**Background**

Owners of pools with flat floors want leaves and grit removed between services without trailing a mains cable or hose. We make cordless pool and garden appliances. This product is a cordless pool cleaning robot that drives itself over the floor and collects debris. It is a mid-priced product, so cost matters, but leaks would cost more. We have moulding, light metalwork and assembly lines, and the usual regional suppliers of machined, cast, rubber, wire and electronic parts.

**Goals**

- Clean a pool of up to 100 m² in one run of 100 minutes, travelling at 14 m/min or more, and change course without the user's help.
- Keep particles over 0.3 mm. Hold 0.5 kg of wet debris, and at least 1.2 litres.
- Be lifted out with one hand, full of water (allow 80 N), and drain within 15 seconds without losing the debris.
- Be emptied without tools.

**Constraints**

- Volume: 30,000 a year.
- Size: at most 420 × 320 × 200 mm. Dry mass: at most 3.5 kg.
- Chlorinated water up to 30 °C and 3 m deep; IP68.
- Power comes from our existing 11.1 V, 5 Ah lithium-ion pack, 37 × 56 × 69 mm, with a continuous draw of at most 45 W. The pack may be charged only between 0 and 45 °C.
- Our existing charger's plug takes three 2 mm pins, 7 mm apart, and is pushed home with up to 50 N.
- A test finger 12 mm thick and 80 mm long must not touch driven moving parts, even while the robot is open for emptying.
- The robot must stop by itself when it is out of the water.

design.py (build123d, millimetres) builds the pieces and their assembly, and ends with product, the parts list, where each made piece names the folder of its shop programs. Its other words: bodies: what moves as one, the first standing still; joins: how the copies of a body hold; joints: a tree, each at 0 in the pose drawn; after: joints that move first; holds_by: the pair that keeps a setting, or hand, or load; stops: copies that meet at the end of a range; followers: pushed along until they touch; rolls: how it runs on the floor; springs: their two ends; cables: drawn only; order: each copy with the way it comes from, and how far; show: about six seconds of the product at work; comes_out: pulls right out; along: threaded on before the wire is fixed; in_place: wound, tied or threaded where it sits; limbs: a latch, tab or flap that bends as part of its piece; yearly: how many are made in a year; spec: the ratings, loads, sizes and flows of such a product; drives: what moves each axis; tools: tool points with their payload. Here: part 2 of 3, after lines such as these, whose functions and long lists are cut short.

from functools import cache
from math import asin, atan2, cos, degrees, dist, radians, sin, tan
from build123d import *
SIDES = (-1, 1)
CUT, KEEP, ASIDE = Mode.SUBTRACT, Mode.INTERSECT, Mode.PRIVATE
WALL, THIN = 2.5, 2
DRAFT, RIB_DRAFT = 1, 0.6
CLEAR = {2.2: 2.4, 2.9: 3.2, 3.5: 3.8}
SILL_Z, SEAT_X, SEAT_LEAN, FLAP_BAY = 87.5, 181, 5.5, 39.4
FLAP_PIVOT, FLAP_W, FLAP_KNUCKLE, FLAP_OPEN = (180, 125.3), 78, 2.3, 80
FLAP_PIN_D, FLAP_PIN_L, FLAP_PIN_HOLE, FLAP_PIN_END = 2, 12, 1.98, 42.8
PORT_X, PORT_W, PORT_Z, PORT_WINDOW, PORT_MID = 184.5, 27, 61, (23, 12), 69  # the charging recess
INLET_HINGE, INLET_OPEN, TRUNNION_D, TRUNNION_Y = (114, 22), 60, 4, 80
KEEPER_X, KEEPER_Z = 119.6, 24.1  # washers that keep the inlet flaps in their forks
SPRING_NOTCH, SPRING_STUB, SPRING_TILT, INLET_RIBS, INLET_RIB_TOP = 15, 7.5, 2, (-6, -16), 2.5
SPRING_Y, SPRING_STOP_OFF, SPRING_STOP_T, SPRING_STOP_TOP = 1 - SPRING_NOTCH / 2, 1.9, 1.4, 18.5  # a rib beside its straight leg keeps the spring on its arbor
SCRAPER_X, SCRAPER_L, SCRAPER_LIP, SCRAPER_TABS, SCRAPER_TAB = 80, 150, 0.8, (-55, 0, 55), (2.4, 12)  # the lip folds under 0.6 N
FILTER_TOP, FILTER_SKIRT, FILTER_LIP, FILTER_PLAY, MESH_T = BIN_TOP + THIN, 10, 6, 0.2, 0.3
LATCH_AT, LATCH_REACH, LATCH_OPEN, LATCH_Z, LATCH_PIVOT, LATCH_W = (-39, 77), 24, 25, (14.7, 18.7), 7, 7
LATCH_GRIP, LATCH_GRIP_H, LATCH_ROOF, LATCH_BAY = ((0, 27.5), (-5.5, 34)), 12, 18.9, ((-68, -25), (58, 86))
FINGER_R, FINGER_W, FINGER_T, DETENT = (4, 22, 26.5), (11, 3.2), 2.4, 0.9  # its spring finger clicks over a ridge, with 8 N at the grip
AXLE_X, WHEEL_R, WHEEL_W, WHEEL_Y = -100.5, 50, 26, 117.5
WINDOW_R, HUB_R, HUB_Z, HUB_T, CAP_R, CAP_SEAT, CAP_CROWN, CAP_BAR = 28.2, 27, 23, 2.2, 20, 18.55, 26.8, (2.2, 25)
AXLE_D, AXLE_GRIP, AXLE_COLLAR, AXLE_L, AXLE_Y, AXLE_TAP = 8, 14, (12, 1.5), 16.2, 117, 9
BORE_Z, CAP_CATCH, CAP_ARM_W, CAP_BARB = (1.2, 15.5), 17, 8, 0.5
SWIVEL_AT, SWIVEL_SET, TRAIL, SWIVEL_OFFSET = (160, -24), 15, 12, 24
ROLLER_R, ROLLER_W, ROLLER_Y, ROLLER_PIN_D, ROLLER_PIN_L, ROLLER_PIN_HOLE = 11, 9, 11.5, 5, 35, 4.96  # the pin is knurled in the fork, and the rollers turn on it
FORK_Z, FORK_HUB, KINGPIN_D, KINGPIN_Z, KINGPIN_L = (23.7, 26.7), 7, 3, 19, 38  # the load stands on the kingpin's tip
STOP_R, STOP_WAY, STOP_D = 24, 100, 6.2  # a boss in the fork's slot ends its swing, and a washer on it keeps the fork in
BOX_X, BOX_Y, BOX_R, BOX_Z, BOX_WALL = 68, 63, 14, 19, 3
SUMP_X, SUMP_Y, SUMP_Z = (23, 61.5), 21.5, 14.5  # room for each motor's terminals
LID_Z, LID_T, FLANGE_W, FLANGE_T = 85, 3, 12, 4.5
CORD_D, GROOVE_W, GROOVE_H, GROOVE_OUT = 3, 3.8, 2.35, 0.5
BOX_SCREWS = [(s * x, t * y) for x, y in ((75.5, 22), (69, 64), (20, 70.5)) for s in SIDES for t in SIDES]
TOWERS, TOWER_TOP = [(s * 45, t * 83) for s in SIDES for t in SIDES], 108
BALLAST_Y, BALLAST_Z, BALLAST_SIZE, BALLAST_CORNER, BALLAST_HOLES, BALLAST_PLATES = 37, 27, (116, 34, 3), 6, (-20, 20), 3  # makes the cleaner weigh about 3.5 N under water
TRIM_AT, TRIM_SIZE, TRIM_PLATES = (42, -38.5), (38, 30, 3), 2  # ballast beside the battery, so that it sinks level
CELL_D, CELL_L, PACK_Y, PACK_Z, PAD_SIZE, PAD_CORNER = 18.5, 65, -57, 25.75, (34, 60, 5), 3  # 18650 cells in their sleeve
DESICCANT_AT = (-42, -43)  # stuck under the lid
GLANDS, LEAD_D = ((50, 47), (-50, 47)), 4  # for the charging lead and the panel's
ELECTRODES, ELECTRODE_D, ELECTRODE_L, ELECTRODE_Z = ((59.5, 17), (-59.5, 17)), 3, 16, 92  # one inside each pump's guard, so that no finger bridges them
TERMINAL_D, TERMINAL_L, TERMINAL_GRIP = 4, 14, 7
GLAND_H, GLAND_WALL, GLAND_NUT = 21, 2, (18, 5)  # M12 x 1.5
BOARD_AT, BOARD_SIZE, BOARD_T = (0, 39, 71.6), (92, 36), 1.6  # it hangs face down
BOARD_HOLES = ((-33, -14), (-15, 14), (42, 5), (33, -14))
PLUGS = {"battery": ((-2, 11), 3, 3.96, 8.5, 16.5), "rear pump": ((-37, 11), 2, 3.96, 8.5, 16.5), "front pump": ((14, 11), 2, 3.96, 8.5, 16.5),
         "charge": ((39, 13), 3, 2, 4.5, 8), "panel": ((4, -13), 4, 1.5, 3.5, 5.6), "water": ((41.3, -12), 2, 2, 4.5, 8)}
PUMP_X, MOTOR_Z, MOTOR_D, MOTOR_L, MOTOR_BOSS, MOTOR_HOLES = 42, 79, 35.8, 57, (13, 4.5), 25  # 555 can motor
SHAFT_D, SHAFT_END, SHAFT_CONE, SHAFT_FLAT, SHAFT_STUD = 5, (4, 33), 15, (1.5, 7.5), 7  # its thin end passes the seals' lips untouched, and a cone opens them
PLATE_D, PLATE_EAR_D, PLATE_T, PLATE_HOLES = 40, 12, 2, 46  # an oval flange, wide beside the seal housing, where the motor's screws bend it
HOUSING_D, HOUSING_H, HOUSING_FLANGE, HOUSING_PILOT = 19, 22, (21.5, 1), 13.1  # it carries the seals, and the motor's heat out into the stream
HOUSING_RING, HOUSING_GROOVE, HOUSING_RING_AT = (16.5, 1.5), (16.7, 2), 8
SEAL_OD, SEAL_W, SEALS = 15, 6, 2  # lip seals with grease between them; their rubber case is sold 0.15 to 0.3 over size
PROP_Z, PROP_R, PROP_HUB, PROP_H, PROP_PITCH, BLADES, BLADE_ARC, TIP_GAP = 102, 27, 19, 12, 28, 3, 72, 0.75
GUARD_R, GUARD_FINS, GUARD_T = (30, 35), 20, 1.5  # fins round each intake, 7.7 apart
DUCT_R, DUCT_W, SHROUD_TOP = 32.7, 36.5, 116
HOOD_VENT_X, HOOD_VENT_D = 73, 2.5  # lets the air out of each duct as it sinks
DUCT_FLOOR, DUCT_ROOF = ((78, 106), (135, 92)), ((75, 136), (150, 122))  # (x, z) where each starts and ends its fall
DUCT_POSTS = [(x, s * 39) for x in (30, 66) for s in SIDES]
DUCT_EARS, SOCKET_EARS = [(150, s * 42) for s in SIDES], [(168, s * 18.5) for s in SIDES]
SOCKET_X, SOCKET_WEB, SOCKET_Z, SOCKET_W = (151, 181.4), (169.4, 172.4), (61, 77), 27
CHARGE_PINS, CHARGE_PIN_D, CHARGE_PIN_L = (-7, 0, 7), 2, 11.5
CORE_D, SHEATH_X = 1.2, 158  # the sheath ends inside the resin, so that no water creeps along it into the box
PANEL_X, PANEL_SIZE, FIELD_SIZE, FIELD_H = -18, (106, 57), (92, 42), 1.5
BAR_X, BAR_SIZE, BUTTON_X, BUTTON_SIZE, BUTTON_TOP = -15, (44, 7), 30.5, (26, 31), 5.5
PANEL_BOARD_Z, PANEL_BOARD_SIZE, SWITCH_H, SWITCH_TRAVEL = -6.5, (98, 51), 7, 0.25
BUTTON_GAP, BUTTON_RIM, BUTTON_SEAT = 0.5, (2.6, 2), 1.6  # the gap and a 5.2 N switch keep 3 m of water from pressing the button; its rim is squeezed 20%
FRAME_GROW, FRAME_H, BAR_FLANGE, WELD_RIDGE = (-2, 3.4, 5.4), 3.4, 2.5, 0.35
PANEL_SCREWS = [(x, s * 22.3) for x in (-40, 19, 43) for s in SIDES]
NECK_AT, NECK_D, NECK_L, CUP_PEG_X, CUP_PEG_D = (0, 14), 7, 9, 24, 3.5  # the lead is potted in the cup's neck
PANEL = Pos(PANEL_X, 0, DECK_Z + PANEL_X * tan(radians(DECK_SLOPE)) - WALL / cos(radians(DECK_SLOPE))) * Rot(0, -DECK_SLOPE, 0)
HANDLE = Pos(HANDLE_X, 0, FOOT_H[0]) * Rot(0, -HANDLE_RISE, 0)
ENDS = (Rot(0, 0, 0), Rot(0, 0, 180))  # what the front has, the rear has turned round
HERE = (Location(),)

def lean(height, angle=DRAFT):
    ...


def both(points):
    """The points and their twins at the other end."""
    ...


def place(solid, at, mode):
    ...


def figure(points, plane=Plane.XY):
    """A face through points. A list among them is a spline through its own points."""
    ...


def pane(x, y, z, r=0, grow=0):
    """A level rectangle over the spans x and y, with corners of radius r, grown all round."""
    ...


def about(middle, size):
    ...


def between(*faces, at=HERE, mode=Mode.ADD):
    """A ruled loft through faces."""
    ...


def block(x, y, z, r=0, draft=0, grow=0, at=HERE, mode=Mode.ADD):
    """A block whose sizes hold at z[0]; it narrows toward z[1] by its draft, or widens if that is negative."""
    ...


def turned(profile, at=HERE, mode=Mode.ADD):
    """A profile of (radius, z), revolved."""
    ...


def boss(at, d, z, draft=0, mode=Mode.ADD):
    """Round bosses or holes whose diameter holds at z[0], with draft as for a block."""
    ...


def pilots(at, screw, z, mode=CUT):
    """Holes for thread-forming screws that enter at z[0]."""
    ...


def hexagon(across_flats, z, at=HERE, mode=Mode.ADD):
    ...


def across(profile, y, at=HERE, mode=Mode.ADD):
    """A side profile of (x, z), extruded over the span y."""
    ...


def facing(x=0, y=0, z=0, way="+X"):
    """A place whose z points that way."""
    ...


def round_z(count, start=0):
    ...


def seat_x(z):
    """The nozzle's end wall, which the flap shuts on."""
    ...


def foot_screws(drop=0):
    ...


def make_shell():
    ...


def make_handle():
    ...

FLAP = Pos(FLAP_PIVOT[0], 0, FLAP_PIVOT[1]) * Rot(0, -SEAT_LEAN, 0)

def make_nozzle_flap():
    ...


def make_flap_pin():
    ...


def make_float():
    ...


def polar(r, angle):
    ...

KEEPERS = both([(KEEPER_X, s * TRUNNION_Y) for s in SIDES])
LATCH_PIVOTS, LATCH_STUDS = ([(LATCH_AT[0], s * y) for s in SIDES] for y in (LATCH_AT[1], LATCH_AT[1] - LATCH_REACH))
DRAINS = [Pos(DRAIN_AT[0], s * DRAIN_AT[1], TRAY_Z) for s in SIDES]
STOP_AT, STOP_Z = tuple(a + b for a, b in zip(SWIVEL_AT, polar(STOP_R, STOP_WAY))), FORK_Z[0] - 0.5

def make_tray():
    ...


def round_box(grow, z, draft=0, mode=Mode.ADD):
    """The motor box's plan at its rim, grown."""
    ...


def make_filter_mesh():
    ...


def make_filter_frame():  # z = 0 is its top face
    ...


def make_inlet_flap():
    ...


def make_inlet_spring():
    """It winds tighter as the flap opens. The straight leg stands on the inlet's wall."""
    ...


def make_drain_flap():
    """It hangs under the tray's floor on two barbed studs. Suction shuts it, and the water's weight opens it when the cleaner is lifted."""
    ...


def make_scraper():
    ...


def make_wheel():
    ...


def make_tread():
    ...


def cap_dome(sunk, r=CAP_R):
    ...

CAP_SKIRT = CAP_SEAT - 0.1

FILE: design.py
@cache
def make_hub_cap():
    skirt, tip, arm = CAP_SKIRT, CAP_CATCH - 2.4, CAP_ARM_W / 2
    with BuildPart() as bar:
        block(about(0, CAP_BAR[0]), about(0, CAP_BAR[1]), (HUB_Z, CAP_CROWN + 1), 1)
        turned([(0, 0), cap_dome(0.7), (CAP_R, 0)], mode=CUT)
    with BuildPart() as cap:
        turned([cap_dome(0), (CAP_R, HUB_Z), (skirt, HUB_Z), (skirt, CAP_CATCH), (CAP_SEAT + CAP_BARB, CAP_CATCH - 0.25), (skirt - 0.3, tip), (skirt - 1.15, tip),
                cap_dome(THIN, skirt - 1.3)[::-1]])
        for s in SIDES:  # a pilot and two catches, whose sloping backs hold 70 N and let a blade lever it off
            block((-CAP_R, CAP_R), (s * (arm + 0.5), s * CAP_R), (HUB_Z - HUB_T, tip - 1), mode=CUT)
            block((-CAP_R, CAP_R), (s * arm, s * (arm + 1.3)), (HUB_Z - 0.5, tip - 1), draft=-DRAFT, mode=CUT)
        add(bar.part, mode=CUT)
    return cap.part


AXLE_RUN, AXLE_LEAD, AXLE_DRILL = AXLE_D - 0.05, 0.5, 12
AXLE_PROFILE = [(d / 2, z) for d, z in (
    (0, -AXLE_GRIP), (AXLE_D - 2 * AXLE_LEAD, -AXLE_GRIP), (AXLE_D, AXLE_LEAD - AXLE_GRIP), (AXLE_D, 0), (AXLE_COLLAR[0], 0), AXLE_COLLAR,
    (AXLE_RUN, AXLE_COLLAR[1]), (AXLE_RUN, AXLE_L - AXLE_LEAD), (AXLE_RUN - 2 * AXLE_LEAD, AXLE_L), (0, AXLE_L))]


@cache
def make_axle():
    with BuildPart() as axle:
        turned(AXLE_PROFILE)
        turned([(0, AXLE_L), (2, AXLE_L), (2, AXLE_L - AXLE_TAP), (1.65, AXLE_L - AXLE_TAP), (1.65, AXLE_L - AXLE_DRILL), (0, AXLE_L - AXLE_DRILL - 1)], mode=CUT)
    return axle.part


FORK_CHEEK, FORK_CHEEK_T = ROLLER_Y - ROLLER_W / 2 - 0.25, 3


@cache
def make_fork():
    under, slot, middle = FORK_Z[0], STOP_D + 0.5, Pos(TRAIL, SWIVEL_OFFSET)
    ends = STOP_WAY - SWIVEL_SET + degrees(0.2 / STOP_R), STOP_WAY - degrees(0.2 / STOP_R)
    with BuildPart() as fork:
        with BuildSketch(Plane.XY.offset(under)):
            with Locations((0, 0), *(polar(STOP_R, end) for end in ends), *(middle * Pos(1, s * 3.5) for s in SIDES)):
                Circle(slot / 2 + 3)
            make_hull()
            SlotArc(Edge.make_circle(STOP_R, start_angle=ends[0], end_angle=ends[1]), slot, mode=CUT)
        extrude(amount=FORK_Z[1] - under)
        boss(HERE, FORK_HUB, (under, KINGPIN_Z - THIN), DRAFT)
        block(about(0, 10.5), about(0, FORK_CHEEK_T), (under, ROLLER_R - 5), 1, RIB_DRAFT, at=[middle * Pos(0, s * (FORK_CHEEK - FORK_CHEEK_T / 2)) for s in SIDES])
        block(about(1, 2), about(0, 2 * FORK_CHEEK - FORK_CHEEK_T), (under, ROLLER_R + 4), draft=RIB_DRAFT, at=[middle])
        boss(HERE, KINGPIN_D - 0.02, (KINGPIN_Z, FORK_Z[1]), mode=CUT)
        boss([middle * facing(z=ROLLER_R, way="+Y")], ROLLER_PIN_HOLE, about(0, 2 * FORK_CHEEK + 2), mode=CUT)
    return fork.part


KINGPIN_PROFILE = [(0, 0), (KINGPIN_D / 2 - 0.3, 0), (KINGPIN_D / 2, 0.3), (KINGPIN_D / 2, KINGPIN_L - 0.6), (0.5, KINGPIN_L), (0, KINGPIN_L)]


@cache
def make_kingpin():
    with BuildPart() as pin:
        turned(KINGPIN_PROFILE)  # knurled where it sits in the fork
    return pin.part


@cache
def make_roller():
    w, bore = ROLLER_W / 2, ROLLER_PIN_D / 2 + 0.12
    half = [(bore + 0.06, w), (bore + 1.9, w), (bore + 2, 1.2), (ROLLER_R - 2.4, 1.2), (ROLLER_R - 2.3, w), (ROLLER_R - 1, w), (ROLLER_R - 0.15, w - 1)]
    with BuildPart() as roller:
        turned([(bore, 0), *half, (ROLLER_R, 0), *[(r, -z) for r, z in half[::-1]]])
    return roller.part


CLIP_AT, CLIP_GROOVE = 2 * ROLLER_Y + ROLLER_W + 0.5, (4, 0.75)  # DIN 6799 groove
ROLLER_PIN_HEAD = (8, 1.4)


def headed(d, length, head):
    """Profile of a cold-headed pin: the head stands on z = 0, the shank points to -z."""
    return [(0, head[1]), (head[0] / 2 - 0.3, head[1]), (head[0] / 2, head[1] - 0.3), (head[0] / 2, 0), (d / 2, 0), (d / 2, 0.4 - length), (d / 2 - 0.4, -length), (0, -length)]


@cache
def make_roller_pin():
    with BuildPart() as pin:
        turned(headed(ROLLER_PIN_D, ROLLER_PIN_L, ROLLER_PIN_HEAD))
        turned([(r, -CLIP_AT - z) for r, z in ((CLIP_GROOVE[0] / 2, 0), (4, 0), (4, CLIP_GROOVE[1]), (CLIP_GROOVE[0] / 2, CLIP_GROOVE[1]))], mode=CUT)
    return pin.part


# ---------------------------------------------------------------- sealed motor box

BOX_FLOOR, LID_TOP = BOX_Z + BOX_WALL, LID_Z + LID_T
TRIMS = [(s * TRIM_AT[0], TRIM_AT[1]) for s in SIDES]
BALLAST_POSTS = [*((x, BALLAST_Y, BALLAST_Z + BALLAST_PLATES * BALLAST_SIZE[2]) for x in BALLAST_HOLES), *((*p, BALLAST_Z + TRIM_PLATES * TRIM_SIZE[2]) for p in TRIMS)]
PACK_END = PACK_Y + CELL_L + 4  # the protection board stands on this end
BOARD = facing(*BOARD_AT, "-Z")
PUMPS = both([(PUMP_X, 0)])
PLATE_Z, PLATE_SCREWS = MOTOR_Z + HOUSING_FLANGE[1], [(x, s * PLATE_HOLES / 2) for x, _ in PUMPS for s in SIDES]


def sumps(wall):
    """The wells under the motors; with a wall, their outside."""
    block(SUMP_X, about(0, 2 * SUMP_Y), (BOX_FLOOR + 1, SUMP_Z - wall), 6, DRAFT, wall, ENDS)


@cache
def make_motor_box():
    with BuildPart() as room:
        round_box(-BOX_WALL, (LID_Z, BOX_FLOOR), DRAFT)
        fillet(room.faces().sort_by(Axis.Z)[0].edges(), 1)
        sumps(0)
        boss(LATCH_STUDS, 6.2, (BALLAST_Z, BOX_Z), -DRAFT, CUT)
        boss(BALLAST_POSTS, 6.2, (-0.6, -20), -RIB_DRAFT, CUT)  # they end short, so that the washers clamp the plates
        block(about(0, 1.6), about(0, 24), (BALLAST_Z, BOX_Z), draft=-DRAFT, at=[(x + s * 12, y) for x, y in TRIMS for s in SIDES], mode=CUT)
        block(about(0, 1.6), about(BALLAST_Y, 28), (BALLAST_Z, BOX_Z), draft=-DRAFT, at=[(x, 0) for x in (-30, 0, 30, 50)], mode=CUT)
        block(about(0, 1.4), (-BOX_Y, PACK_END + 1.9), (42, BOX_Z), draft=-RIB_DRAFT, at=both([(CELL_D + 1.1, 0)]), mode=CUT)  # the battery's cradle
        block(about(0, 1.4), (PACK_Y - 0.35, -BOX_Y - 1), (42, BOX_Z), draft=-RIB_DRAFT, at=both([(CELL_D / 2, 0)]), mode=CUT)
        block(about(0, 11), about(PACK_END + 1.2, 1.4), (42, BOX_Z), draft=-RIB_DRAFT, at=both([(CELL_D - 4.5, 0)]), mode=CUT)  # its leads pass between these
    with BuildPart() as box:
        round_box(0, (LID_Z, BOX_Z), DRAFT)
        fillet(box.faces().sort_by(Axis.Z)[0].edges(), 4)
        sumps(BOX_WALL)
        round_box(FLANGE_W, (LID_Z, LID_Z - FLANGE_T), DRAFT)
        boss(LATCH_STUDS, LATCH_PIVOT, (LATCH_Z[0], BOX_Z + 1), -RIB_DRAFT)
        add(room.part, mode=CUT)
        with BuildSketch(Plane.XY.offset(LID_Z)):  # the seal's groove
            for grow, mode in ((GROOVE_OUT + GROOVE_W / 2, Mode.ADD), (GROOVE_OUT - GROOVE_W / 2, CUT)):
                RectangleRounded(2 * (BOX_X + grow), 2 * (BOX_Y + grow), BOX_R + grow, mode=mode)
        extrude(amount=-GROOVE_H, mode=CUT)
        boss(BOX_SCREWS, CLEAR[2.9], (LID_Z - FLANGE_T, LID_Z), -RIB_DRAFT, CUT)
        pilots(LATCH_STUDS, 2.9, (LATCH_Z[0], BALLAST_Z - 1.7))
        pilots(BALLAST_POSTS, 2.9, (0, -10.5))
    return box.part


def gusset(start, end, z):
    """A rib from one point toward another. z: its foot, and its top at the start and at the end."""
    side = [(5, z[0]), (dist(start, end) - 2, z[0]), (dist(start, end) - 2, z[2]), (5, z[1])]
    faces = [Face(Wire.make_polygon([(x, s * (1.1 - lean(h - z[0], RIB_DRAFT)), h) for x, h in side])) for s in SIDES]
    between(*faces, at=[Pos(*start) * Rot(0, 0, degrees(atan2(end[1] - start[1], end[0] - start[0])))])


@cache
def make_lid():
    board_posts = [tuple((BOARD * Pos(*hole)).position)[:2] for hole in BOARD_HOLES]
    posts, post_top, plate_top = both(DUCT_POSTS), DUCT_FLOOR[0][1] - THIN, PLATE_Z + PLATE_T
    with BuildPart() as lid:
        round_box(-BOX_WALL - 0.2, (LID_Z, LID_Z - 2.5), 3)  # the lip that pilots it in the box
        round_box(-BOX_WALL - 1.8, (LID_Z, LID_Z - 3), -3, CUT)
        round_box(FLANGE_W, (LID_Z, LID_TOP), DRAFT)
        for tower in TOWERS:  # each tower stands on an ear, with gussets to the two nearest screws and to the plate
            near = sorted(BOX_SCREWS, key=lambda screw: dist(screw, tower))[:2]
            with BuildSketch(Plane.XY.offset(LID_Z)):
                with Locations(tower):
                    Circle(7.5)
                with Locations(*near):
                    Circle(3.9)
                make_hull()
            extrude(amount=LID_T)
            for end, height in (*((screw, 8) for screw in near), ((tower[0], 0.72 * tower[1]), 1)):
                gusset(tower, end, (LID_TOP - 1, TOWER_TOP - 3, LID_TOP + height))
        block(about(0, 2 * BOX_X + 10), about(0, 1.8), (LID_TOP - 1, LID_TOP + 2.9), at=[(0, 0)])  # ribs against the water's pressure
        block(about(0, 1.8), about(0, 2 * BOX_Y + 10), (LID_TOP - 1, LID_TOP + 2.9), at=[(x, 0) for x in (-12, 12)])
        boss(TOWERS, 12, (TOWER_TOP, LID_Z + 1), -DRAFT)
        boss(BOX_SCREWS, 6.2, (LID_Z + 11.5, LID_Z + 1), -DRAFT)
        boss(posts, 6.2, (post_top, LID_Z + 1), -RIB_DRAFT)
        boss(PLATE_SCREWS, 6.2, (LID_Z + 7, LID_Z + 1), -DRAFT)
        boss(PLATE_SCREWS, 6.2, (plate_top, LID_Z + 1), -DRAFT)
        boss(board_posts, 6.2, (BOARD_AT[2], LID_Z + 1), -RIB_DRAFT)
        boss(PUMPS, HOUSING_D + 4.5, (LID_TOP + 1.5, LID_Z + 1), -DRAFT)
        block(GUARD_R, about(0, GUARD_T), (post_top - THIN, LID_Z + 1), draft=-RIB_DRAFT, at=[Pos(*pump) * turn for pump in PUMPS for turn in round_z(GUARD_FINS, 180 / GUARD_FINS)])
        boss(ELECTRODES, ELECTRODE_D + 4.5, (ELECTRODE_Z, LID_Z + 1), -DRAFT)
        turned([(0, LID_Z), (4.2, LID_Z), (3.9, TOWER_TOP - WALL), (CLEAR[3.5] / 2, TOWER_TOP - WALL), (CLEAR[3.5] / 2, TOWER_TOP), (0, TOWER_TOP)], TOWERS, CUT)
        bore = HOUSING_D / 2 + 0.05
        turned([(0, LID_Z), (bore + 0.4, LID_Z), (bore, LID_Z + 0.9), (bore, LID_TOP + 3), (0, LID_TOP + 3)], PUMPS, CUT)
        pilots(BOX_SCREWS, 2.9, (LID_Z, LID_Z + 9.6))
        pilots(posts, 2.9, (post_top, LID_TOP + 0.5))
        pilots(PLATE_SCREWS, 2.9, (plate_top, LID_Z + 5.3))
        pilots(board_posts, 2.9, (BOARD_AT[2], LID_Z - 0.5))
        boss(ELECTRODES, ELECTRODE_D + 0.15, (LID_Z, ELECTRODE_Z), -RIB_DRAFT, CUT)  # sealed with epoxy
        boss(GLANDS, 12.2, (LID_Z, LID_TOP), mode=CUT)  # for M12 x 1.5 glands, whose locknuts are held in pockets
        hexagon(GLAND_NUT[0] + 0.3, (LID_Z, LID_TOP - GLAND_WALL), GLANDS, CUT)
    return lid.part


@cache
def make_lid_seal():
    with BuildPart() as seal:
        path = pane(about(0, 2 * BOX_X), about(0, 2 * BOX_Y), 0, BOX_R, GROOVE_OUT).outer_wire()
        with BuildSketch(Plane(path @ 0, z_dir=path % 0)):
            Circle(CORD_D / 2)
        sweep(path=path)
    return seal.part


@cache
def make_latch():
    """The left one, about the middle of its pivot; the right one is the same turned over."""
    h, w, stud, tips = (LATCH_Z[1] - LATCH_Z[0]) / 2, LATCH_W / 2, (0, -LATCH_REACH), -LATCH_PIVOT / 2
    root, end = LATCH_GRIP

    def finger_section(r, width):
        a, b, c = width / 2, FINGER_T / 2, FINGER_T / 2 - 0.2
        half = [(a - c, -b), (a, c - b), (a, b - c), (a - c, b)]
        return figure([*half, *[(-y, -z) for y, z in half]], Plane.YZ.offset(-r))

    with BuildPart() as latch:
        with BuildSketch(Plane.XY.offset(-h)):
            Circle(LATCH_PIVOT)
            Polygon((-w, 0), (w, 0), (w, root[1] - 3), (1.2, root[1]), (-w, root[1]), align=None)
            Polygon((-6.5, 0), (tips, 8 - LATCH_REACH), (tips, -LATCH_REACH), (6.5, -LATCH_REACH), (6.5, 0), align=None)
            with Locations(stud):
                Circle(LATCH_PIVOT + 0.5)
            with Locations((tips - 5, -LATCH_REACH)):
                Rectangle(10, 16, mode=CUT)
            SlotArc(Edge.make_circle(LATCH_REACH, start_angle=-90 - LATCH_OPEN, end_angle=-90), LATCH_PIVOT + 0.8, mode=CUT)  # the hook
            Circle(LATCH_PIVOT / 2 + 0.15, mode=CUT)
        extrude(amount=2 * h)
        for s in SIDES:  # the hook's lead-in draws the halves together
            across([(tips - 0.1, s * (h - 0.8)), (tips + 2.5, s * (h + 0.01)), (tips - 0.1, s * (h + 0.01))], about(-LATCH_REACH, 17), mode=CUT)
        between(*(finger_section(r, width) for r, width in zip(FINGER_R, (*FINGER_W, FINGER_W[1]))))
        grip = Pos(*root) * Rot(0, 0, degrees(atan2(end[1] - root[1], end[0] - root[0])))
        for s in SIDES:
            block((-0.8, dist(root, end)), about(0, 2.8), (0, s * LATCH_GRIP_H / 2), 1.2, DRAFT, at=[grip])
    return latch.part


@cache
def make_ballast():
    with BuildPart() as plate:
        block(about(0, BALLAST_SIZE[0]), about(0, BALLAST_SIZE[1]), (0, BALLAST_SIZE[2]), BALLAST_CORNER)
        boss([(x, 0) for x in BALLAST_HOLES], 6.8, (0, BALLAST_SIZE[2]), mode=CUT)
    return plate.part


@cache
def make_trim_plate():
    with BuildPart() as plate:
        block(about(0, TRIM_SIZE[0]), about(0, TRIM_SIZE[1]), (0, TRIM_SIZE[2]), BALLAST_CORNER)
        boss(HERE, 6.8, (0, TRIM_SIZE[2]), mode=CUT)
    return plate.part


@cache
def make_motor_plate():
    with BuildPart() as plate:
        ears = both([(0, PLATE_HOLES / 2)])
        with BuildSketch():
            Circle(PLATE_D / 2)
            with Locations(*ears):
                Circle(PLATE_EAR_D / 2)
            make_hull()
        extrude(amount=PLATE_T)
        with BuildSketch():
            Circle(HOUSING_D / 2 + 0.1)
            SlotCenterToCenter(MOTOR_HOLES, 3.4, rotation=90)
            with Locations(*ears):
                Circle(3.4 / 2)
        extrude(amount=PLATE_T, mode=CUT)
    return plate.part


@cache
def make_battery_pad():
    with BuildPart() as pad:
        block(about(0, PAD_SIZE[0]), about(0, PAD_SIZE[1]), (0, PAD_SIZE[2]), PAD_CORNER)
    return pad.part


ELECTRODE_HEAD, CHARGE_PIN_HEAD = (5.5, 1.4), (3.8, 0.9)


@cache
def make_electrode():
    with BuildPart() as pin:
        turned(headed(ELECTRODE_D, ELECTRODE_L, ELECTRODE_HEAD))
    return pin.part


@cache
def make_main_board():
    with BuildPart() as board:
        block(about(0, BOARD_SIZE[0]), about(0, BOARD_SIZE[1]), (0, BOARD_T), 3)
        boss(BOARD_HOLES, CLEAR[2.9], (0, BOARD_T), mode=CUT)
        for (x, y), poles, pitch, *_ in (plug for plug in PLUGS.values() if plug[2] > 3):  # the power headers' pins
            boss([(x + pitch * (k - (poles - 1) / 2), y + 0.55) for k in range(poles)], 1.7, (0, BOARD_T), mode=CUT)
    return board.part


# ---------------------------------------------------------------- pumps and ducts

SEAL_SEAT, HOUSING_LEAD = HOUSING_H - SEALS * SEAL_W - 0.4, 0.4


@cache
def make_seal_housing():
    """The motor plate clamps its flange on the motor's face, whose pilot centres it."""
    r, bore, root, (low, high) = HOUSING_D / 2, SEAL_OD / 2, HOUSING_GROOVE[0] / 2, about(HOUSING_RING_AT, HOUSING_GROOVE[1])
    flange, thick = HOUSING_FLANGE[0] / 2, HOUSING_FLANGE[1]
    with BuildPart() as housing:
        turned([(HOUSING_PILOT / 2, 0), (flange, 0), (flange, thick), (r, thick), (r, low), (root, low), (root, high), (r, high), (r, HOUSING_H - HOUSING_LEAD), (r - HOUSING_LEAD, HOUSING_H),
                (bore + HOUSING_LEAD, HOUSING_H), (bore, HOUSING_H - HOUSING_LEAD), (bore, SEAL_SEAT), (HOUSING_PILOT / 2, SEAL_SEAT)])
    return housing.part


def blade_line(angle):
    """Height of a blade's middle at an angle from its centre line. The blades are left-handed, so that their drag tightens the nut."""
    return PROP_H / 2 - PROP_PITCH * angle / 360


@cache
def make_propeller():
    """Its hub is a cup over the seals, which flings the grit off them."""
    sections, r, root, web = [], PROP_HUB / 2, PROP_HUB / 2 - 1, PROP_H - THIN
    for f, reach, thick in ((-1, 0.78, 1.2), (-0.8, 0.93, 1.7), (-0.4, 1, 2.2), (0, 1, 2.3), (0.4, 1, 2.2), (0.8, 0.93, 1.7), (1, 0.78, 1.2)):
        angle = f * BLADE_ARC / 2
        z, tip = blade_line(angle), PROP_R * reach
        sections.append(figure([(root, z - thick * 0.65), (tip, z - thick * 0.35), (tip, z + thick * 0.35), (root, z + thick * 0.65)], Plane.XZ.rotated((0, 0, angle))))
    bore, mouth = SHAFT_END[0] / 2, web - SHAFT_FLAT[1] + 0.3
    with BuildPart() as socket:
        turned([(0, mouth), (bore + 0.4, mouth), (bore + 0.08, mouth + 0.4), (bore, web), (0, web)])
        block((SHAFT_FLAT[0] + 0.01, 5), (-4, 4), (web, 0), draft=RIB_DRAFT, mode=CUT)
        boss(HERE, 3.1, (0, PROP_H))
    with BuildPart() as propeller:
        place(loft(sections, mode=ASIDE), round_z(BLADES), Mode.ADD)
        boss(HERE, 2 * PROP_R - 0.6, (0, PROP_H), mode=KEEP)
        turned([(0, mouth), (bore + 2.1, mouth), (bore + 2.2, web), (r - 1.9, web), (r - 1.75, 0), (r - 0.12, 0), (r, PROP_H / 2), (r - 0.11, PROP_H - 0.6), (r - 0.6, PROP_H), (0, PROP_H)])
        add(socket.part, mode=CUT)
    return propeller.part


def duct_plan(z, grow):
    """A duct from above: round about its pump, widening to the nozzle."""
    r, w = DUCT_R + grow, DUCT_W + grow
    turn = atan2(DUCT_W - DUCT_R, SEAT_X - PUMP_X)
    a, b = ((PUMP_X - r * sin(turn), s * r * cos(turn), z) for s in SIDES)
    c, d = ((SEAT_X, s * w, z) for s in SIDES)
    return Face(Wire([Edge.make_three_point_arc(a, (PUMP_X - r, 0, z), b), Edge.make_line(b, d), Edge.make_line(d, c), Edge.make_line(c, a)]))


def mouth_x(z):
    """A duct ends just behind the nozzle's end wall."""
    return seat_x(z) - WALL - 0.5


def duct_bed(drop=0):
    """The top of a duct's floor from the side."""
    return [(x, z - drop) for x, z in ((-50, DUCT_FLOOR[0][1]), *DUCT_FLOOR, (230, DUCT_FLOOR[1][1]))]


def duct_ears(drop, thick):
    for (x, y), z in [*((p, DUCT_FLOOR[0][1]) for p in DUCT_POSTS), *((p, DUCT_FLOOR[1][1]) for p in DUCT_EARS)]:
        block(about(x, 9.6), (y + 4.8 * y / abs(y), y - 13 * y / abs(y)), (z - drop, z - drop + thick), 3.2)


def hood_body(wall):
    low, high = DUCT_FLOOR[1][1] - 6, DUCT_ROOF[0][1] + 2
    roof = [(x, z - wall) for x, z in ((0, DUCT_ROOF[0][1]), *DUCT_ROOF, (190, DUCT_ROOF[1][1]))]
    with BuildPart() as body:
        between(duct_plan(low, -wall), duct_plan(high, -wall - lean(high - low)))
        across([(0, low), *roof, (190, low)], (-50, 50), mode=KEEP)
        fillet([e for e in body.edges() if e.bounding_box().min.Z > DUCT_ROOF[1][1] - wall - 1 and abs(e.center().Y) + (e.center().X < PUMP_X) * 30 > 20], 6 - wall)
    return body.part


@cache
def make_duct_hood():
    with BuildPart() as hood:
        add(hood_body(0))
        across([*duct_bed(), (230, 60), (-50, 60)], (-60, 60), mode=CUT)
        duct_ears(0, WALL)
        add(hood_body(THIN), mode=CUT)
        across([(mouth_x(80), 80), (mouth_x(140), 140), (200, 140), (200, 80)], (-60, 60), mode=CUT)
        boss(DUCT_POSTS + DUCT_EARS, CLEAR[2.9], (80, 112), mode=CUT)
        boss([(HOOD_VENT_X, 0)], HOOD_VENT_D, about(DUCT_ROOF[0][1], 3 * THIN), mode=CUT)
        boss([(CUP_PEG_X, 0)], CUP_PEG_D + 0.2, about(DUCT_ROOF[0][1], 3 * THIN), mode=CUT)  # for a peg of the panel's cup
    return hood.part


@cache
def make_duct_floor():
    high, low = (z for _, z in DUCT_FLOOR)
    bore = PROP_R + TIP_GAP
    with BuildPart() as vanes:  # they straighten the jet, and carry the push of the charger's plug back to the shroud
        block((60, 170), about(0, 2.6), (low - 1, SHROUD_TOP), draft=RIB_DRAFT, at=[(0, y) for _, y in SOCKET_EARS])
        across([*duct_bed(1), (230, low + 6), (170, low + 6), (90, SHROUD_TOP), (-50, SHROUD_TOP)], (-60, 60), mode=KEEP)
    with BuildPart() as floor:
        extrude(duct_plan(low - 10, 0), high - low + 20, (0, 0, 1))
        across([*duct_bed(), *duct_bed(THIN)[::-1]], (-60, 60), mode=KEEP)
        block((mouth_x(low), 200), (-60, 60), (80, 120), mode=CUT)
        duct_ears(THIN, THIN)
        boss([(PUMP_X, 0)], 2 * (bore + 2.6), (high - 1, SHROUD_TOP), DRAFT)  # the shroud, which also pilots the hood
        add(vanes.part)
        for x, y in DUCT_POSTS:  # thick ears from the shroud out, with sockets for the lid's posts
            block(about(x, 9.4), (y + 4.7 * y / abs(y), 0.4 * y), (high - THIN - 1.5, high - 1), 3.1)
        boss(DUCT_EARS, 6.2, (low - 9, low - 1), -DRAFT)
        boss(SOCKET_EARS, 6.2, (SOCKET_Z[1], low - 1), -RIB_DRAFT)
        between(pane((-3.6, -2), about(0, 1.3), SOCKET_Z[1] + 1), pane((-24, -2), about(0, 1.6), low - 1), at=SOCKET_EARS)  # gussets against the charger's plug
        block((156, 170), about(0, 1.4), (low - 1, low + 2.5), at=[(0, s * (DUCT_W - THIN - 1.7)) for s in SIDES])  # guides for the hood's walls
        turned([(0, high - 2 * THIN), (bore + 3, high - 2 * THIN), (bore + 2.2, high - THIN), (bore + 0.7, high - 1), (bore, high + 1), (bore + 0.1, SHROUD_TOP), (0, SHROUD_TOP)], [(PUMP_X, 0)], CUT)
        boss(DUCT_POSTS, 6.4, (high - THIN, high - THIN - 1.5), -8, CUT)
        boss(DUCT_POSTS, CLEAR[2.9], (high - 5, high), mode=CUT)
        pilots(DUCT_EARS, 2.9, (low, low - 9))
        pilots(SOCKET_EARS, 2.9, (SOCKET_Z[1], low - 1.6))
    return floor.part


def socket_pocket(x, mode=CUT):
    """One of the charging socket's two hollows, from its web outward."""
    block(about(0, 10.4), about(0, SOCKET_W - 5), (0, abs(x[1] - x[0])), 3, -DRAFT, at=[facing(x[0], 0, PORT_MID, "+X" if x[1] > x[0] else "-X")], mode=mode)


def charge_pins():
    return [facing(SOCKET_WEB[0], y, PORT_MID, "-X") for y in CHARGE_PINS]


def charge_core(y):
    """The corners of one core, from its pin's head to the sheath."""
    head = SOCKET_WEB[0] - CHARGE_PIN_HEAD[1]
    return [(head, y, PORT_MID), (head - 2, y, PORT_MID), (SHEATH_X + 2, y / 6, PORT_MID), (SHEATH_X, y / 6, PORT_MID)]

@cache
def make_charging_socket():
    with BuildPart() as socket:
        block(SOCKET_X, about(0, SOCKET_W), SOCKET_Z[::-1], 1, DRAFT)
        block(about(SOCKET_EARS[0][0], 9), about(0, 2 * SOCKET_EARS[1][1] + 9), (SOCKET_Z[1] - WALL, SOCKET_Z[1]), 4.4)
        socket_pocket((SOCKET_WEB[1], SOCKET_X[1] + 1))
        socket_pocket((SOCKET_WEB[0], SOCKET_X[0] - 1))
        block((0, 1.6), about(0, 1.6), (0, 7), draft=DRAFT, at=[facing(SOCKET_WEB[1], s * 3.5, PORT_MID - 4) for s in SIDES])  # keys for the charger's plug
        boss(charge_pins(), CHARGE_PIN_D - 0.02, (0, -4), mode=CUT)
        boss(SOCKET_EARS, CLEAR[2.9], (SOCKET_Z[1] - WALL, SOCKET_Z[1]), mode=CUT)
    return socket.part


@cache
def make_charge_pin():
    with BuildPart() as pin:
        turned(headed(CHARGE_PIN_D, CHARGE_PIN_L, CHARGE_PIN_HEAD))
    return pin.part


# ---------------------------------------------------------------- control panel

def panel_block(size, z, r, grow=0, x=0, draft=0, mode=Mode.ADD):
    block(about(x, size[0]), about(0, size[1]), z, r, draft, grow, mode=mode)


def weld_ridge(size, r, grow, x, z, at=HERE):
    """A 60 degree energy director that stands on the height z, and melts into the panel."""
    rings = lambda s: (pane(about(x, size[0]), about(0, size[1]), z + h, r, grow + s * (0.03 + lean(WELD_RIDGE - h, 30))) for h in (-0.1, WELD_RIDGE))
    with BuildPart() as ridge:
        between(*rings(1))
        between(*rings(-1), mode=CUT)
    place(ridge.part, at, Mode.ADD)


@cache
def make_panel():
    with BuildPart() as panel:
        panel_block(PANEL_SIZE, (-WALL, -WALL - 1.5), 7, -THIN - 0.25)  # the lip that pilots it in the cup
        panel_block(PANEL_SIZE, (-WALL, -WALL - 1.5), 7, -THIN - 1.35, mode=CUT)
        panel_block(PANEL_SIZE, (-WALL, 0), 7)
        panel_block(FIELD_SIZE, (0, FIELD_H), 4, draft=5)
        boss(PANEL_SCREWS, 4.6, (PANEL_BOARD_Z, -WALL), -DRAFT)
        panel_block((52, 37), (FIELD_H - WALL, -WALL), 2, x=BAR_X, mode=CUT)
        panel_block(BAR_SIZE, (-WALL, FIELD_H), BAR_SIZE[1] / 2 - 0.1, 0.1, BAR_X, mode=CUT)
        panel_block(BUTTON_SIZE, (-WALL, FIELD_H), 8, 0.2, BUTTON_X, -DRAFT, CUT)
        pilots(PANEL_SCREWS, 2.2, (PANEL_BOARD_Z, -1.1))
    return panel.part


@cache
def make_light_bar():
    with BuildPart() as bar:
        panel_block(BAR_SIZE, (FIELD_H - WALL, FIELD_H + 1), BAR_SIZE[1] / 2 - 0.1, draft=DRAFT)
        panel_block(BAR_SIZE, (FIELD_H - WALL - 1.5, FIELD_H - WALL), BAR_SIZE[1] / 2 - 0.1, BAR_FLANGE)
        weld_ridge(BAR_SIZE, BAR_SIZE[1] / 2 - 0.1, BAR_FLANGE / 2, 0, FIELD_H - WALL)
        panel_block(BAR_SIZE, (FIELD_H - WALL - 1.5, FIELD_H - 1.2), BAR_SIZE[1] / 2 - 0.1, -1.5, draft=3, mode=CUT)
    return bar.part


@cache
def make_button():
    low, nub, front = -WALL - BUTTON_RIM[1], PANEL_BOARD_Z + SWITCH_H + BUTTON_GAP, BUTTON_SIZE[0] / 2
    top = lambda z, grow: pane(about(0, BUTTON_SIZE[0]), about(0, BUTTON_SIZE[1]), z, 8, grow)
    with BuildPart() as button:
        between(top(-WALL, 0), top(BUTTON_TOP - 2.8, -0.1), top(BUTTON_TOP - 0.4, -2), top(BUTTON_TOP, -3))
        between(pane((front - 1, front + 1), about(0, 13), FIELD_H + 0.3), pane((front - 4.2, front + 1), about(0, 19), BUTTON_TOP + 0.1), mode=CUT)  # the scoop in its front edge
        panel_block(BUTTON_SIZE, (low, -WALL), 8, BUTTON_RIM[0])
        panel_block(BUTTON_SIZE, (low, -WALL - BUTTON_SEAT), 8, 0.2, mode=CUT)
        turned([(0, nub), (2, nub), (2.4, BUTTON_TOP - WALL), (7.5, BUTTON_TOP - WALL), (8.5, low), (0, low)], mode=CUT)
    return button.part


@cache
def make_button_frame():
    """Welded to the panel all round, it shuts the button's rim in a groove and bears the water's push on the button."""
    window, groove, outside = FRAME_GROW
    with BuildPart() as frame:
        panel_block(BUTTON_SIZE, (-WALL, -WALL - FRAME_H), 8, outside, draft=DRAFT)
        panel_block(BUTTON_SIZE, (-WALL - BUTTON_SEAT, -WALL), 8, groove, mode=CUT)
        panel_block(BUTTON_SIZE, (-WALL - FRAME_H, -WALL), 8, window, mode=CUT)
        weld_ridge(BUTTON_SIZE, 8, (groove + outside) / 2, 0, -WALL)
    return frame.part


@cache
def make_panel_board():
    with BuildPart() as board:
        panel_block(PANEL_BOARD_SIZE, (0, BOARD_T), 4.5)
        boss(PANEL_SCREWS, CLEAR[2.2], (0, BOARD_T), mode=CUT)
    return board.part


CUP_Z = DUCT_ROOF[0][1]  # it stands on the two hoods


def neck_bore(top, mode):
    """It narrows inward, so that the water presses the resin home."""
    boss([NECK_AT], NECK_D, (CUP_Z - NECK_L, top), DRAFT, mode)


@cache
def make_panel_cup():
    rim = (PANEL * Pos(0, 0, -WALL)).position
    with BuildPart() as cup:
        panel_block(PANEL_SIZE, (CUP_Z, CUP_Z + 20), 7, -0.25, rim.X, -DRAFT)
        fillet(cup.faces().sort_by(Axis.Z)[0].edges(), 2.5)
        block((-80, 80), (-40, 40), (-WALL, 20), at=[PANEL], mode=CUT)
        boss([NECK_AT], NECK_D + 3.6, (CUP_Z - NECK_L, CUP_Z + 1), -DRAFT)
        r = CUP_PEG_D / 2
        turned([(0, CUP_Z - 2.8), (r - 0.5, CUP_Z - 2.8), (r, CUP_Z - 2), (r, CUP_Z + 1), (0, CUP_Z + 1)], both([(CUP_PEG_X, 0)]))
        panel_block(PANEL_SIZE, (CUP_Z + THIN, CUP_Z + 20), 7, -THIN - 0.25, rim.X, -DRAFT, CUT)
        neck_bore(CUP_Z + THIN, CUT)
        weld_ridge(PANEL_SIZE, 7, -THIN / 2, 0, -WALL, [PANEL])
    return cup.part


# ---------------------------------------------------------------- bought parts

def pan_screw(d, length, head, point):
    """A cross-recessed pan head screw. head: its diameter and height; point: its tip's radius and length."""
    r, h = head[0] / 2, head[1]
    with BuildPart() as screw:
        turned([(0, -length), (point[0], -length), (d / 2, point[1] - length), (d / 2, 0), (r, 0), (r, 0.5 * h), (0.88 * r, 0.8 * h), (0.62 * r, h), (0, h)])
        between(pane(about(0, 0.4 * d), about(0, 0.2 * d), 0.25 * h), pane(about(0, d), about(0, 0.24 * d), h), at=[Rot(0, 0, 0), Rot(0, 0, 90)], mode=CUT)
    return screw.part


@cache
def make_tapping_screw(d, length):
    return pan_screw(d, length, (1.9 * d, 0.83 * d), (0.1 * d, 0.8 * d))


@cache
def make_machine_screw(d, length):  # ISO 7045
    return pan_screw(d, length, {3: (5.6, 2.4), 4: (8, 3.1)}[d], (0.38 * d, 0.12 * d))


@cache
def make_washer(bore, outside, thick):  # ISO 7093
    with BuildPart() as washer:
        turned([(bore / 2, 0), (outside / 2, 0), (outside / 2, thick), (bore / 2, thick)])
    return washer.part


@cache
def make_o_ring(bore, cord):
    with BuildPart() as o_ring:
        Torus((bore + cord) / 2, cord / 2)
    return o_ring.part


@cache
def make_e_clip():  # DIN 6799
    with BuildPart() as clip:
        turned([(CLIP_GROOVE[0] / 2, 0), (4.5, 0), (4.5, 0.7), (CLIP_GROOVE[0] / 2, 0.7)])
        block((0, 5), about(0, 3.35), (0, 0.7), mode=CUT)
    return clip.part


@cache
def make_lock_nut():  # ISO 10511 M3
    with BuildPart() as nut:
        hexagon(5.5, (0, 2.4))
        turned([(0, 2.4), (2.6, 2.4), (2.6, 3.5), (2.2, 4), (0, 4)])
        boss(HERE, 3, (0, 4), mode=CUT)
    return nut.part


MOTOR_TAB = (11.8, 6)  # the terminals: from the axis, and length


@cache
def make_motor():
    with BuildPart() as motor:
        boss(HERE, MOTOR_D, (0, 7 - MOTOR_L))
        fillet(motor.faces().sort_by(Axis.Z)[-1].edges(), 0.9)
        boss(HERE, MOTOR_D - 1, (7 - MOTOR_L, -MOTOR_L))  # brush cap
        boss(HERE, MOTOR_BOSS[0], (-MOTOR_L - 3, MOTOR_BOSS[1]))  # bearing housings
        block(about(0, 0.4), about(0, 3.6), (-MOTOR_L, -MOTOR_L - MOTOR_TAB[1]), at=both([(MOTOR_TAB[0], 0)]))
        boss(HERE, SHAFT_D + 0.04, (-MOTOR_L, MOTOR_BOSS[1]), mode=CUT)
        boss(both([(0, MOTOR_HOLES / 2)]), 3, (0, -4), mode=CUT)
        block((MOTOR_D / 2 - 2, MOTOR_D), about(0, 12), (-6, -18), at=ENDS, mode=CUT)  # cooling windows
    return motor.part


@cache
def make_motor_shaft():
    r, end, shoulder = SHAFT_D / 2, SHAFT_END[0] / 2, SHAFT_END[1]
    cone, tip = shoulder - SHAFT_FLAT[1] - 0.3, shoulder + SHAFT_STUD
    with BuildPart() as shaft:
        turned([(0, 0.2 - MOTOR_L), (r, 0.2 - MOTOR_L), (r, cone - (r - end) / tan(radians(SHAFT_CONE))), (end, cone), (end, shoulder), (1.5, shoulder), (1.5, tip - 0.4), (1.1, tip), (0, tip)])
        block((SHAFT_FLAT[0], r), (-r, r), (shoulder - SHAFT_FLAT[1], shoulder), mode=CUT)
    return shaft.part


@cache
def make_shaft_seal():
    r, h = SHAFT_D / 2, (SEAL_OD - SHAFT_D) / 2
    case = [(0.93, 0), (1, 0.1), (1, 0.9), (0.93, 1), (0.76, 1), (0.72, 0.95), (0.72, 0.28)]
    lip = [(0.3, 0.28), (0.25, 0.42), (0.3, 0.56), (0.41, 0.62), (0.41, 0.7), (0.3, 0.76), (0.36, 0.88), (0.23, 0.95), (0, 0.72), (0.205, 0.28), (0.22, 0)]
    with BuildPart() as seal:
        turned([*((r + a * h, b * SEAL_W) for a, b in case), *((r + a * SEAL_W, b * SEAL_W) for a, b in lip)])
    return seal.part


@cache
def make_battery():
    with BuildPart() as pack:
        boss([facing(s * CELL_D / 2, 0, (k + 0.5) * CELL_D, "+Y") for s in SIDES for k in range(3)], CELL_D - 0.02, (0, CELL_L))
        block(about(0, 2 * CELL_D - 5), (0.5, CELL_L - 0.5), (2.5, 3 * CELL_D - 2.5))  # the sleeve between the cells
        block(about(0, 30), (CELL_L - 1, PACK_END - PACK_Y), (5, 3 * CELL_D - 5))  # protection board
    return pack.part


@cache
def make_gland():
    with BuildPart() as gland:
        hexagon(15, (1, 5))
        hexagon(15, (6, 13.5))
        turned([(0, -7), (5.3, -7), (6, -6.3), (6, 6), (7.2, 6), (7.2, 15), (6.5, 18.5), (4.7, GLAND_H), (0, GLAND_H)])
        turned([(0, -7), (3.9, -7), (3.9, 5), (LEAD_D / 2 + 0.1, 7), (LEAD_D / 2 + 0.1, GLAND_H), (0, GLAND_H)], mode=CUT)
    return gland.part


@cache
def make_gland_nut():
    with BuildPart() as nut:
        hexagon(GLAND_NUT[0], (0, GLAND_NUT[1]))
        boss(HERE, 12, (0, GLAND_NUT[1]), mode=CUT)
    return nut.part


@cache
def make_plug(poles, pitch, depth, height):
    """A shrouded header with its latched plug."""
    wide = (poles - 1) * pitch + (3.9 if pitch > 1.5 else 3)
    with BuildPart() as plug:
        block(about(0, wide), about(0, depth), (0, 0.65 * height))
        block(about(0, wide - 1), about(0, depth - 1.4), (0, height))
        block(about(0, wide / 2), (0, depth / 2), (0, 0.9 * height))  # key and latch
    return plug.part


@cache
def make_switch():
    with BuildPart() as body:
        block(about(0, 6), about(0, 6), (0, 3.5))
        block(about(0, 9), about(0, 0.7), (0, 0.3), at=both([(0, 2.25)]))
        boss(HERE, 3.7, (2.2, 3.5), mode=CUT)
    return body.part


@cache
def make_switch_plunger():
    with BuildPart() as plunger:
        boss(HERE, 3.5, (2.7, SWITCH_H))
        chamfer(plunger.faces().sort_by(Axis.Z)[-1].edges(), 0.15)
    return plunger.part


@cache
def make_potting():
    with BuildPart() as resin:
        socket_pocket((SOCKET_WEB[0], SOCKET_X[0] + 0.5), Mode.ADD)
        boss(charge_pins(), CHARGE_PIN_HEAD[0], (0, CHARGE_PIN_HEAD[1]), mode=CUT)
        boss([facing(SHEATH_X, 0, PORT_MID, "-X")], LEAD_D + 0.2, (0, 10), mode=CUT)
        for y in CHARGE_PINS:
            between(*(Face(Wire.make_circle(CORE_D / 2 + 0.35, Plane(corner, z_dir=(1, 0, 0)))) for corner in charge_core(y)), mode=CUT)
    return resin.part


@cache
def make_neck_potting():
    with BuildPart() as resin:
        neck_bore(CUP_Z + 1, Mode.ADD)
        boss([NECK_AT], LEAD_D + 0.2, (CUP_Z - NECK_L, CUP_Z + 1), mode=CUT)
    return resin.part


@cache
def make_terminal():
    """A slit socket that grips a pin, over a crimp barrel."""
    bore = ELECTRODE_D / 2 - 0.03
    with BuildPart() as terminal:
        turned([(bore, TERMINAL_GRIP), (TERMINAL_D / 2, TERMINAL_GRIP), (TERMINAL_D / 2, -1), (1.3, -2), (1.3, TERMINAL_GRIP - TERMINAL_L), (0.7, TERMINAL_GRIP - TERMINAL_L),
                (0.7, -0.5), (bore, -0.5)])
        block((0, TERMINAL_D), about(0, 0.4), (1, TERMINAL_GRIP), mode=CUT)
    return terminal.part


@cache
def make_desiccant():
    with BuildPart() as sachet:
        block(about(0, 26), about(0, 24), (0, 9), 4)
        fillet(sachet.faces().sort_by(Axis.Z)[-1].edges(), 3)
    return sachet.part


# ---------------------------------------------------------------- where everything stands

WHEELS = [facing(AXLE_X, s * WHEEL_Y, WHEEL_R, way) for s, way in ((-1, "-Y"), (1, "+Y"))]
AXLES = [wheel * Pos(0, 0, AXLE_Y - WHEEL_Y) for wheel in WHEELS]
SWIVEL = Pos(*SWIVEL_AT) * Rot(0, 0, SWIVEL_SET)
ROLLERS = [SWIVEL * facing(TRAIL, SWIVEL_OFFSET + s * ROLLER_Y, ROLLER_R, "+Y") for s in SIDES]
ROLLER_PIN = SWIVEL * facing(TRAIL, SWIVEL_OFFSET - CLIP_AT / 2, ROLLER_R, "-Y")
LATCHES = [facing(*pivot, sum(LATCH_Z) / 2, way) for pivot, way in zip(LATCH_PIVOTS, ("-Z", "+Z"))]
MOTORS = [e * Pos(PUMP_X, 0, MOTOR_Z) for e in ENDS]
INLETS = [e * Pos(INLET_HINGE[0], 0, INLET_HINGE[1]) for e in ENDS]
SPRINGS = [inlet * Pos(0, SPRING_Y) * Rot(0, SPRING_TILT, 0) for inlet in INLETS]
SWITCH = PANEL * Pos(BUTTON_X, 0, PANEL_BOARD_Z)
PAD_Y = PACK_Y + CELL_L / 2
SMALL_WASHER, LARGE_WASHER = (3.7, 11, 0.8), (4.3, 12, 1)


def plug_at(name):
    return BOARD * Pos(*PLUGS[name][0], BOARD_T)


def down(points, z):
    return [Pos(x, y, z) for x, y in points]


def up(points, z):
    return [facing(x, y, z, "-Z") for x, y in points]


if __name__ == "__main__":
    short, long, body_screw = make_tapping_screw(2.9, 9.5), make_tapping_screw(2.9, 13), make_tapping_screw(3.5, 13)
    washer_seats = [*up(LATCH_STUDS, LATCH_Z[0]), *down(KEEPERS, KEEPER_Z), *up(LATCH_PIVOTS, LATCH_Z[0]), *up([STOP_AT], STOP_Z)]
    assembly = Compound(children=[
        Location() * make_tray(),  # Tray-1
        Pos(0, 0, FILTER_TOP) * make_filter_frame(),  # Filter frame-1
        Pos(0, 0, FILTER_TOP) * make_filter_mesh(),  # Filter mesh-1
        *[p * make_inlet_flap() for p in INLETS],  # Inlet flap
        *[p * make_inlet_spring() for p in SPRINGS],  # Inlet spring
        *[p * make_drain_flap() for p in DRAINS],  # Drain flap
        *[e * Pos(SCRAPER_X, 0) * make_scraper() for e in ENDS],  # Scraper
        *[p * make_axle() for p in AXLES],  # Stub axle
        *[p * make_wheel() for p in WHEELS],  # Wheel
        *[p * make_tread() for p in WHEELS],  # Tread
        *[p * make_hub_cap() for p in WHEELS],  # Hub cap
        *[p * Pos(0, 0, AXLE_L) * make_washer(*LARGE_WASHER) for p in AXLES],  # Large washer
        *[p * Pos(0, 0, AXLE_L + LARGE_WASHER[2]) * make_machine_screw(4, 8) for p in AXLES],  # Wheel screw
        SWIVEL * make_fork(),  # Fork-1
        *[p * make_roller() for p in ROLLERS],  # Roller
        ROLLER_PIN * make_roller_pin(),  # Roller pin-1
        ROLLER_PIN * Pos(0, 0, -CLIP_AT - 0.72) * make_e_clip(),  # Roller clip-1
        SWIVEL * Pos(0, 0, KINGPIN_Z) * make_kingpin(),  # Kingpin-1
        Location() * make_shell(),  # Shell-1
        HANDLE * make_handle(),  # Handle-1
        *[p * Rot(180, 0, 0) * body_screw for p in foot_screws(WALL)],  # Body screw
        *[p * body_screw for p in up(TOWERS, TOWER_TOP - WALL)],  # Body screw
        *[e * FLAP * make_nozzle_flap() for e in ENDS],  # Nozzle flap
        *[e * facing(FLAP_PIVOT[0], s * FLAP_PIN_END, FLAP_PIVOT[1], way) * make_flap_pin() for e in ENDS for s, way in ((-1, "+Y"), (1, "-Y"))],  # Flap pin
        *[e * Pos(0, 0, TOWER_TOP) * make_float() for e in ENDS],  # Float
        Location() * make_motor_box(),  # Motor box-1
        Location() * make_lid(),  # Lid-1
        Pos(0, 0, LID_Z - GROOVE_H / 2) * make_lid_seal(),  # Lid seal-1
        *[p * long for p in up(BOX_SCREWS, LID_Z - FLANGE_T)],  # Long screw
        *[p * make_motor() for p in MOTORS],  # Motor
        *[p * make_motor_shaft() for p in MOTORS],  # Motor shaft
        *[p * make_seal_housing() for p in MOTORS],  # Seal housing
        *[p * Pos(0, 0, HOUSING_RING_AT) * make_o_ring(*HOUSING_RING) for p in MOTORS],  # Housing ring
        *[p * Pos(0, 0, SEAL_SEAT + k * SEAL_W) * make_shaft_seal() for p in MOTORS for k in range(SEALS)],  # Shaft seal
        *[p * Pos(0, 0, HOUSING_FLANGE[1]) * make_motor_plate() for p in MOTORS],  # Motor plate
        *[p * Pos(0, s * MOTOR_HOLES / 2, HOUSING_FLANGE[1] + PLATE_T) * make_machine_screw(3, 6) for p in MOTORS for s in SIDES],  # Motor screw
        *[p * short for p in up(PLATE_SCREWS, PLATE_Z)],  # Short screw
        *[e * Pos(PUMP_X, 0, PROP_Z) * make_propeller() for e in ENDS],  # Propeller
        *[e * Pos(PUMP_X, 0, PROP_Z + PROP_H) * make_lock_nut() for e in ENDS],  # Propeller nut
        *[e * make_duct_floor() for e in ENDS],  # Duct floor
        *[e * make_duct_hood() for e in ENDS],  # Duct hood
        *[e * p * long for e in ENDS for p in down(DUCT_POSTS, DUCT_FLOOR[0][1] + WALL)],  # Long screw
        *[e * p * short for e in ENDS for p in down(DUCT_EARS, DUCT_FLOOR[1][1] + WALL)],  # Short screw
        Location() * make_charging_socket(),  # Charging socket-1
        *[p * make_charge_pin() for p in charge_pins()],  # Charge pin
        Location() * make_potting(),  # Potting-1
        *[p * short for p in up(SOCKET_EARS, SOCKET_Z[1] - WALL)],  # Short screw
        *[p * make_gland() for p in down(GLANDS, LID_TOP)],  # Gland
        *[p * make_washer(12.1, 15, 1) for p in down(GLANDS, LID_TOP)],  # Gland ring
        *[p * make_gland_nut() for p in down(GLANDS, LID_TOP - GLAND_WALL - GLAND_NUT[1])],  # Gland nut
        *[p * make_electrode() for p in down(ELECTRODES, ELECTRODE_Z)],  # Water electrode
        *[p * make_terminal() for p in down(ELECTRODES, ELECTRODE_Z - ELECTRODE_L)],  # Electrode terminal
        BOARD * make_main_board(),  # Main board-1
        *[BOARD * p * short for p in down(BOARD_HOLES, BOARD_T)],  # Short screw
        plug_at("battery") * make_plug(*PLUGS["battery"][1:]),  # Battery plug-1
        *[plug_at(name) * make_plug(*PLUGS[name][1:]) for name in ("front pump", "rear pump")],  # Motor plug
        plug_at("charge") * make_plug(*PLUGS["charge"][1:]),  # Charge plug-1
        plug_at("panel") * make_plug(*PLUGS["panel"][1:]),  # Panel plug-1
        plug_at("water") * make_plug(*PLUGS["water"][1:]),  # Electrode plug-1
        Pos(0, PACK_Y, PACK_Z) * make_battery(),  # Battery-1
        *[Pos(0, PAD_Y, z) * make_battery_pad() for z in (BOX_FLOOR, LID_Z - PAD_SIZE[2])],  # Battery pad
        *[Pos(0, BALLAST_Y, BALLAST_Z + k * BALLAST_SIZE[2]) * make_ballast() for k in range(BALLAST_PLATES)],  # Ballast plate
        *[p * make_trim_plate() for k in range(TRIM_PLATES) for p in down(TRIMS, BALLAST_Z + k * TRIM_SIZE[2])],  # Trim plate
        *[Pos(post) * make_washer(*SMALL_WASHER) for post in BALLAST_POSTS],  # Small washer
        *[Pos(post) * Pos(0, 0, SMALL_WASHER[2]) * short for post in BALLAST_POSTS],  # Short screw
        facing(*DESICCANT_AT, LID_Z, "-Z") * make_desiccant(),  # Desiccant-1
        *[p * make_latch() for p in LATCHES],  # Latch
        *[p * make_washer(*SMALL_WASHER) for p in washer_seats],  # Small washer
        *[p * Pos(0, 0, SMALL_WASHER[2]) * short for p in washer_seats],  # Short screw
        PANEL * make_panel(),  # Panel-1
        PANEL * Pos(BAR_X, 0) * make_light_bar(),  # Light bar-1
        PANEL * Pos(BUTTON_X, 0) * make_button(),  # Button-1
        PANEL * Pos(BUTTON_X, 0) * make_button_frame(),  # Button frame-1
        PANEL * Pos(0, 0, PANEL_BOARD_Z - BOARD_T) * make_panel_board(),  # Panel board-1
        SWITCH * make_switch(),  # Switch-1
        SWITCH * make_switch_plunger(),  # Switch plunger-1
        *[PANEL * p * make_tapping_screw(2.2, 6.5) for p in up(PANEL_SCREWS, PANEL_BOARD_Z - BOARD_T)],  # Panel screw
        Location() * make_panel_cup(),  # Panel cup-1
        Location() * make_neck_potting(),  # Neck potting-1
    ])


# ---------------------------------------------------------------- the product

def copies(name, *numbers):
    """Copies by name: the first so many, or from one number to another."""
    first, last = numbers if len(numbers) == 2 else (1, *numbers)
    return [f"{name}-{k}" for k in range(first, last + 1)]


def spot(location):
    return list(location.position)


def normal(location):
    return list(Plane(location).z_dir)


def put(names, way=(0, 0, 1), travel=40):
    return {"put": [names] if isinstance(names, str) else names, "from": list(way), "travel": travel}


def lead(d, finish, corners):
    """A cable on the top unit through corners, each bent to three diameters and a little more."""
    corners = [Vector(p) for p in corners]
    ways = [(b - a).normalized() for a, b in zip(corners, corners[1:])]
    points = [(corners[0], ways[0])]
    for corner, a, b in zip(corners[1:], ways, ways[1:]):
        reach = 3.15 * d * tan(radians(a.get_angle(b)) / 2)
        points += [(corner - a * reach, a), (corner + b * reach, b)]
    return {"d": d, "finish": finish, "through": [["top", list(p), list(way)] for p, way in [*points, (corners[-1], ways[-1])]]}


def into(name, pole, z):
    """The last two corners of a lead that rises from the height z into one pole of a plug."""
    _, poles, pitch, _, height = PLUGS[name]
    end = (plug_at(name) * Pos((pole - (poles + 1) / 2) * pitch, 0, height)).position
    return [(end.X, end.Y, z), end]


def motor_lead(name, pole, x, z, finish):
    tab, beside = MOTOR_Z - MOTOR_L - MOTOR_TAB[1] + 2, 17.8
    end = into(name, pole, z)
    return lead(1.6, finish, [(x, 1.8, tab), (x, beside, tab), (x, beside, z), *end])


def battery_lead(pole, d, finish):
    """It lies in a loop over the ballast, so that the box comes off before the plug is pulled."""
    z = 38.8 + 1.7 * pole
    end = into("battery", pole, z)
    return lead(d, finish, [(6, PACK_END, z), (6, 55, z), (-56, 55, z), (-56, 41, z), (end[0][0], 41, z), *end])
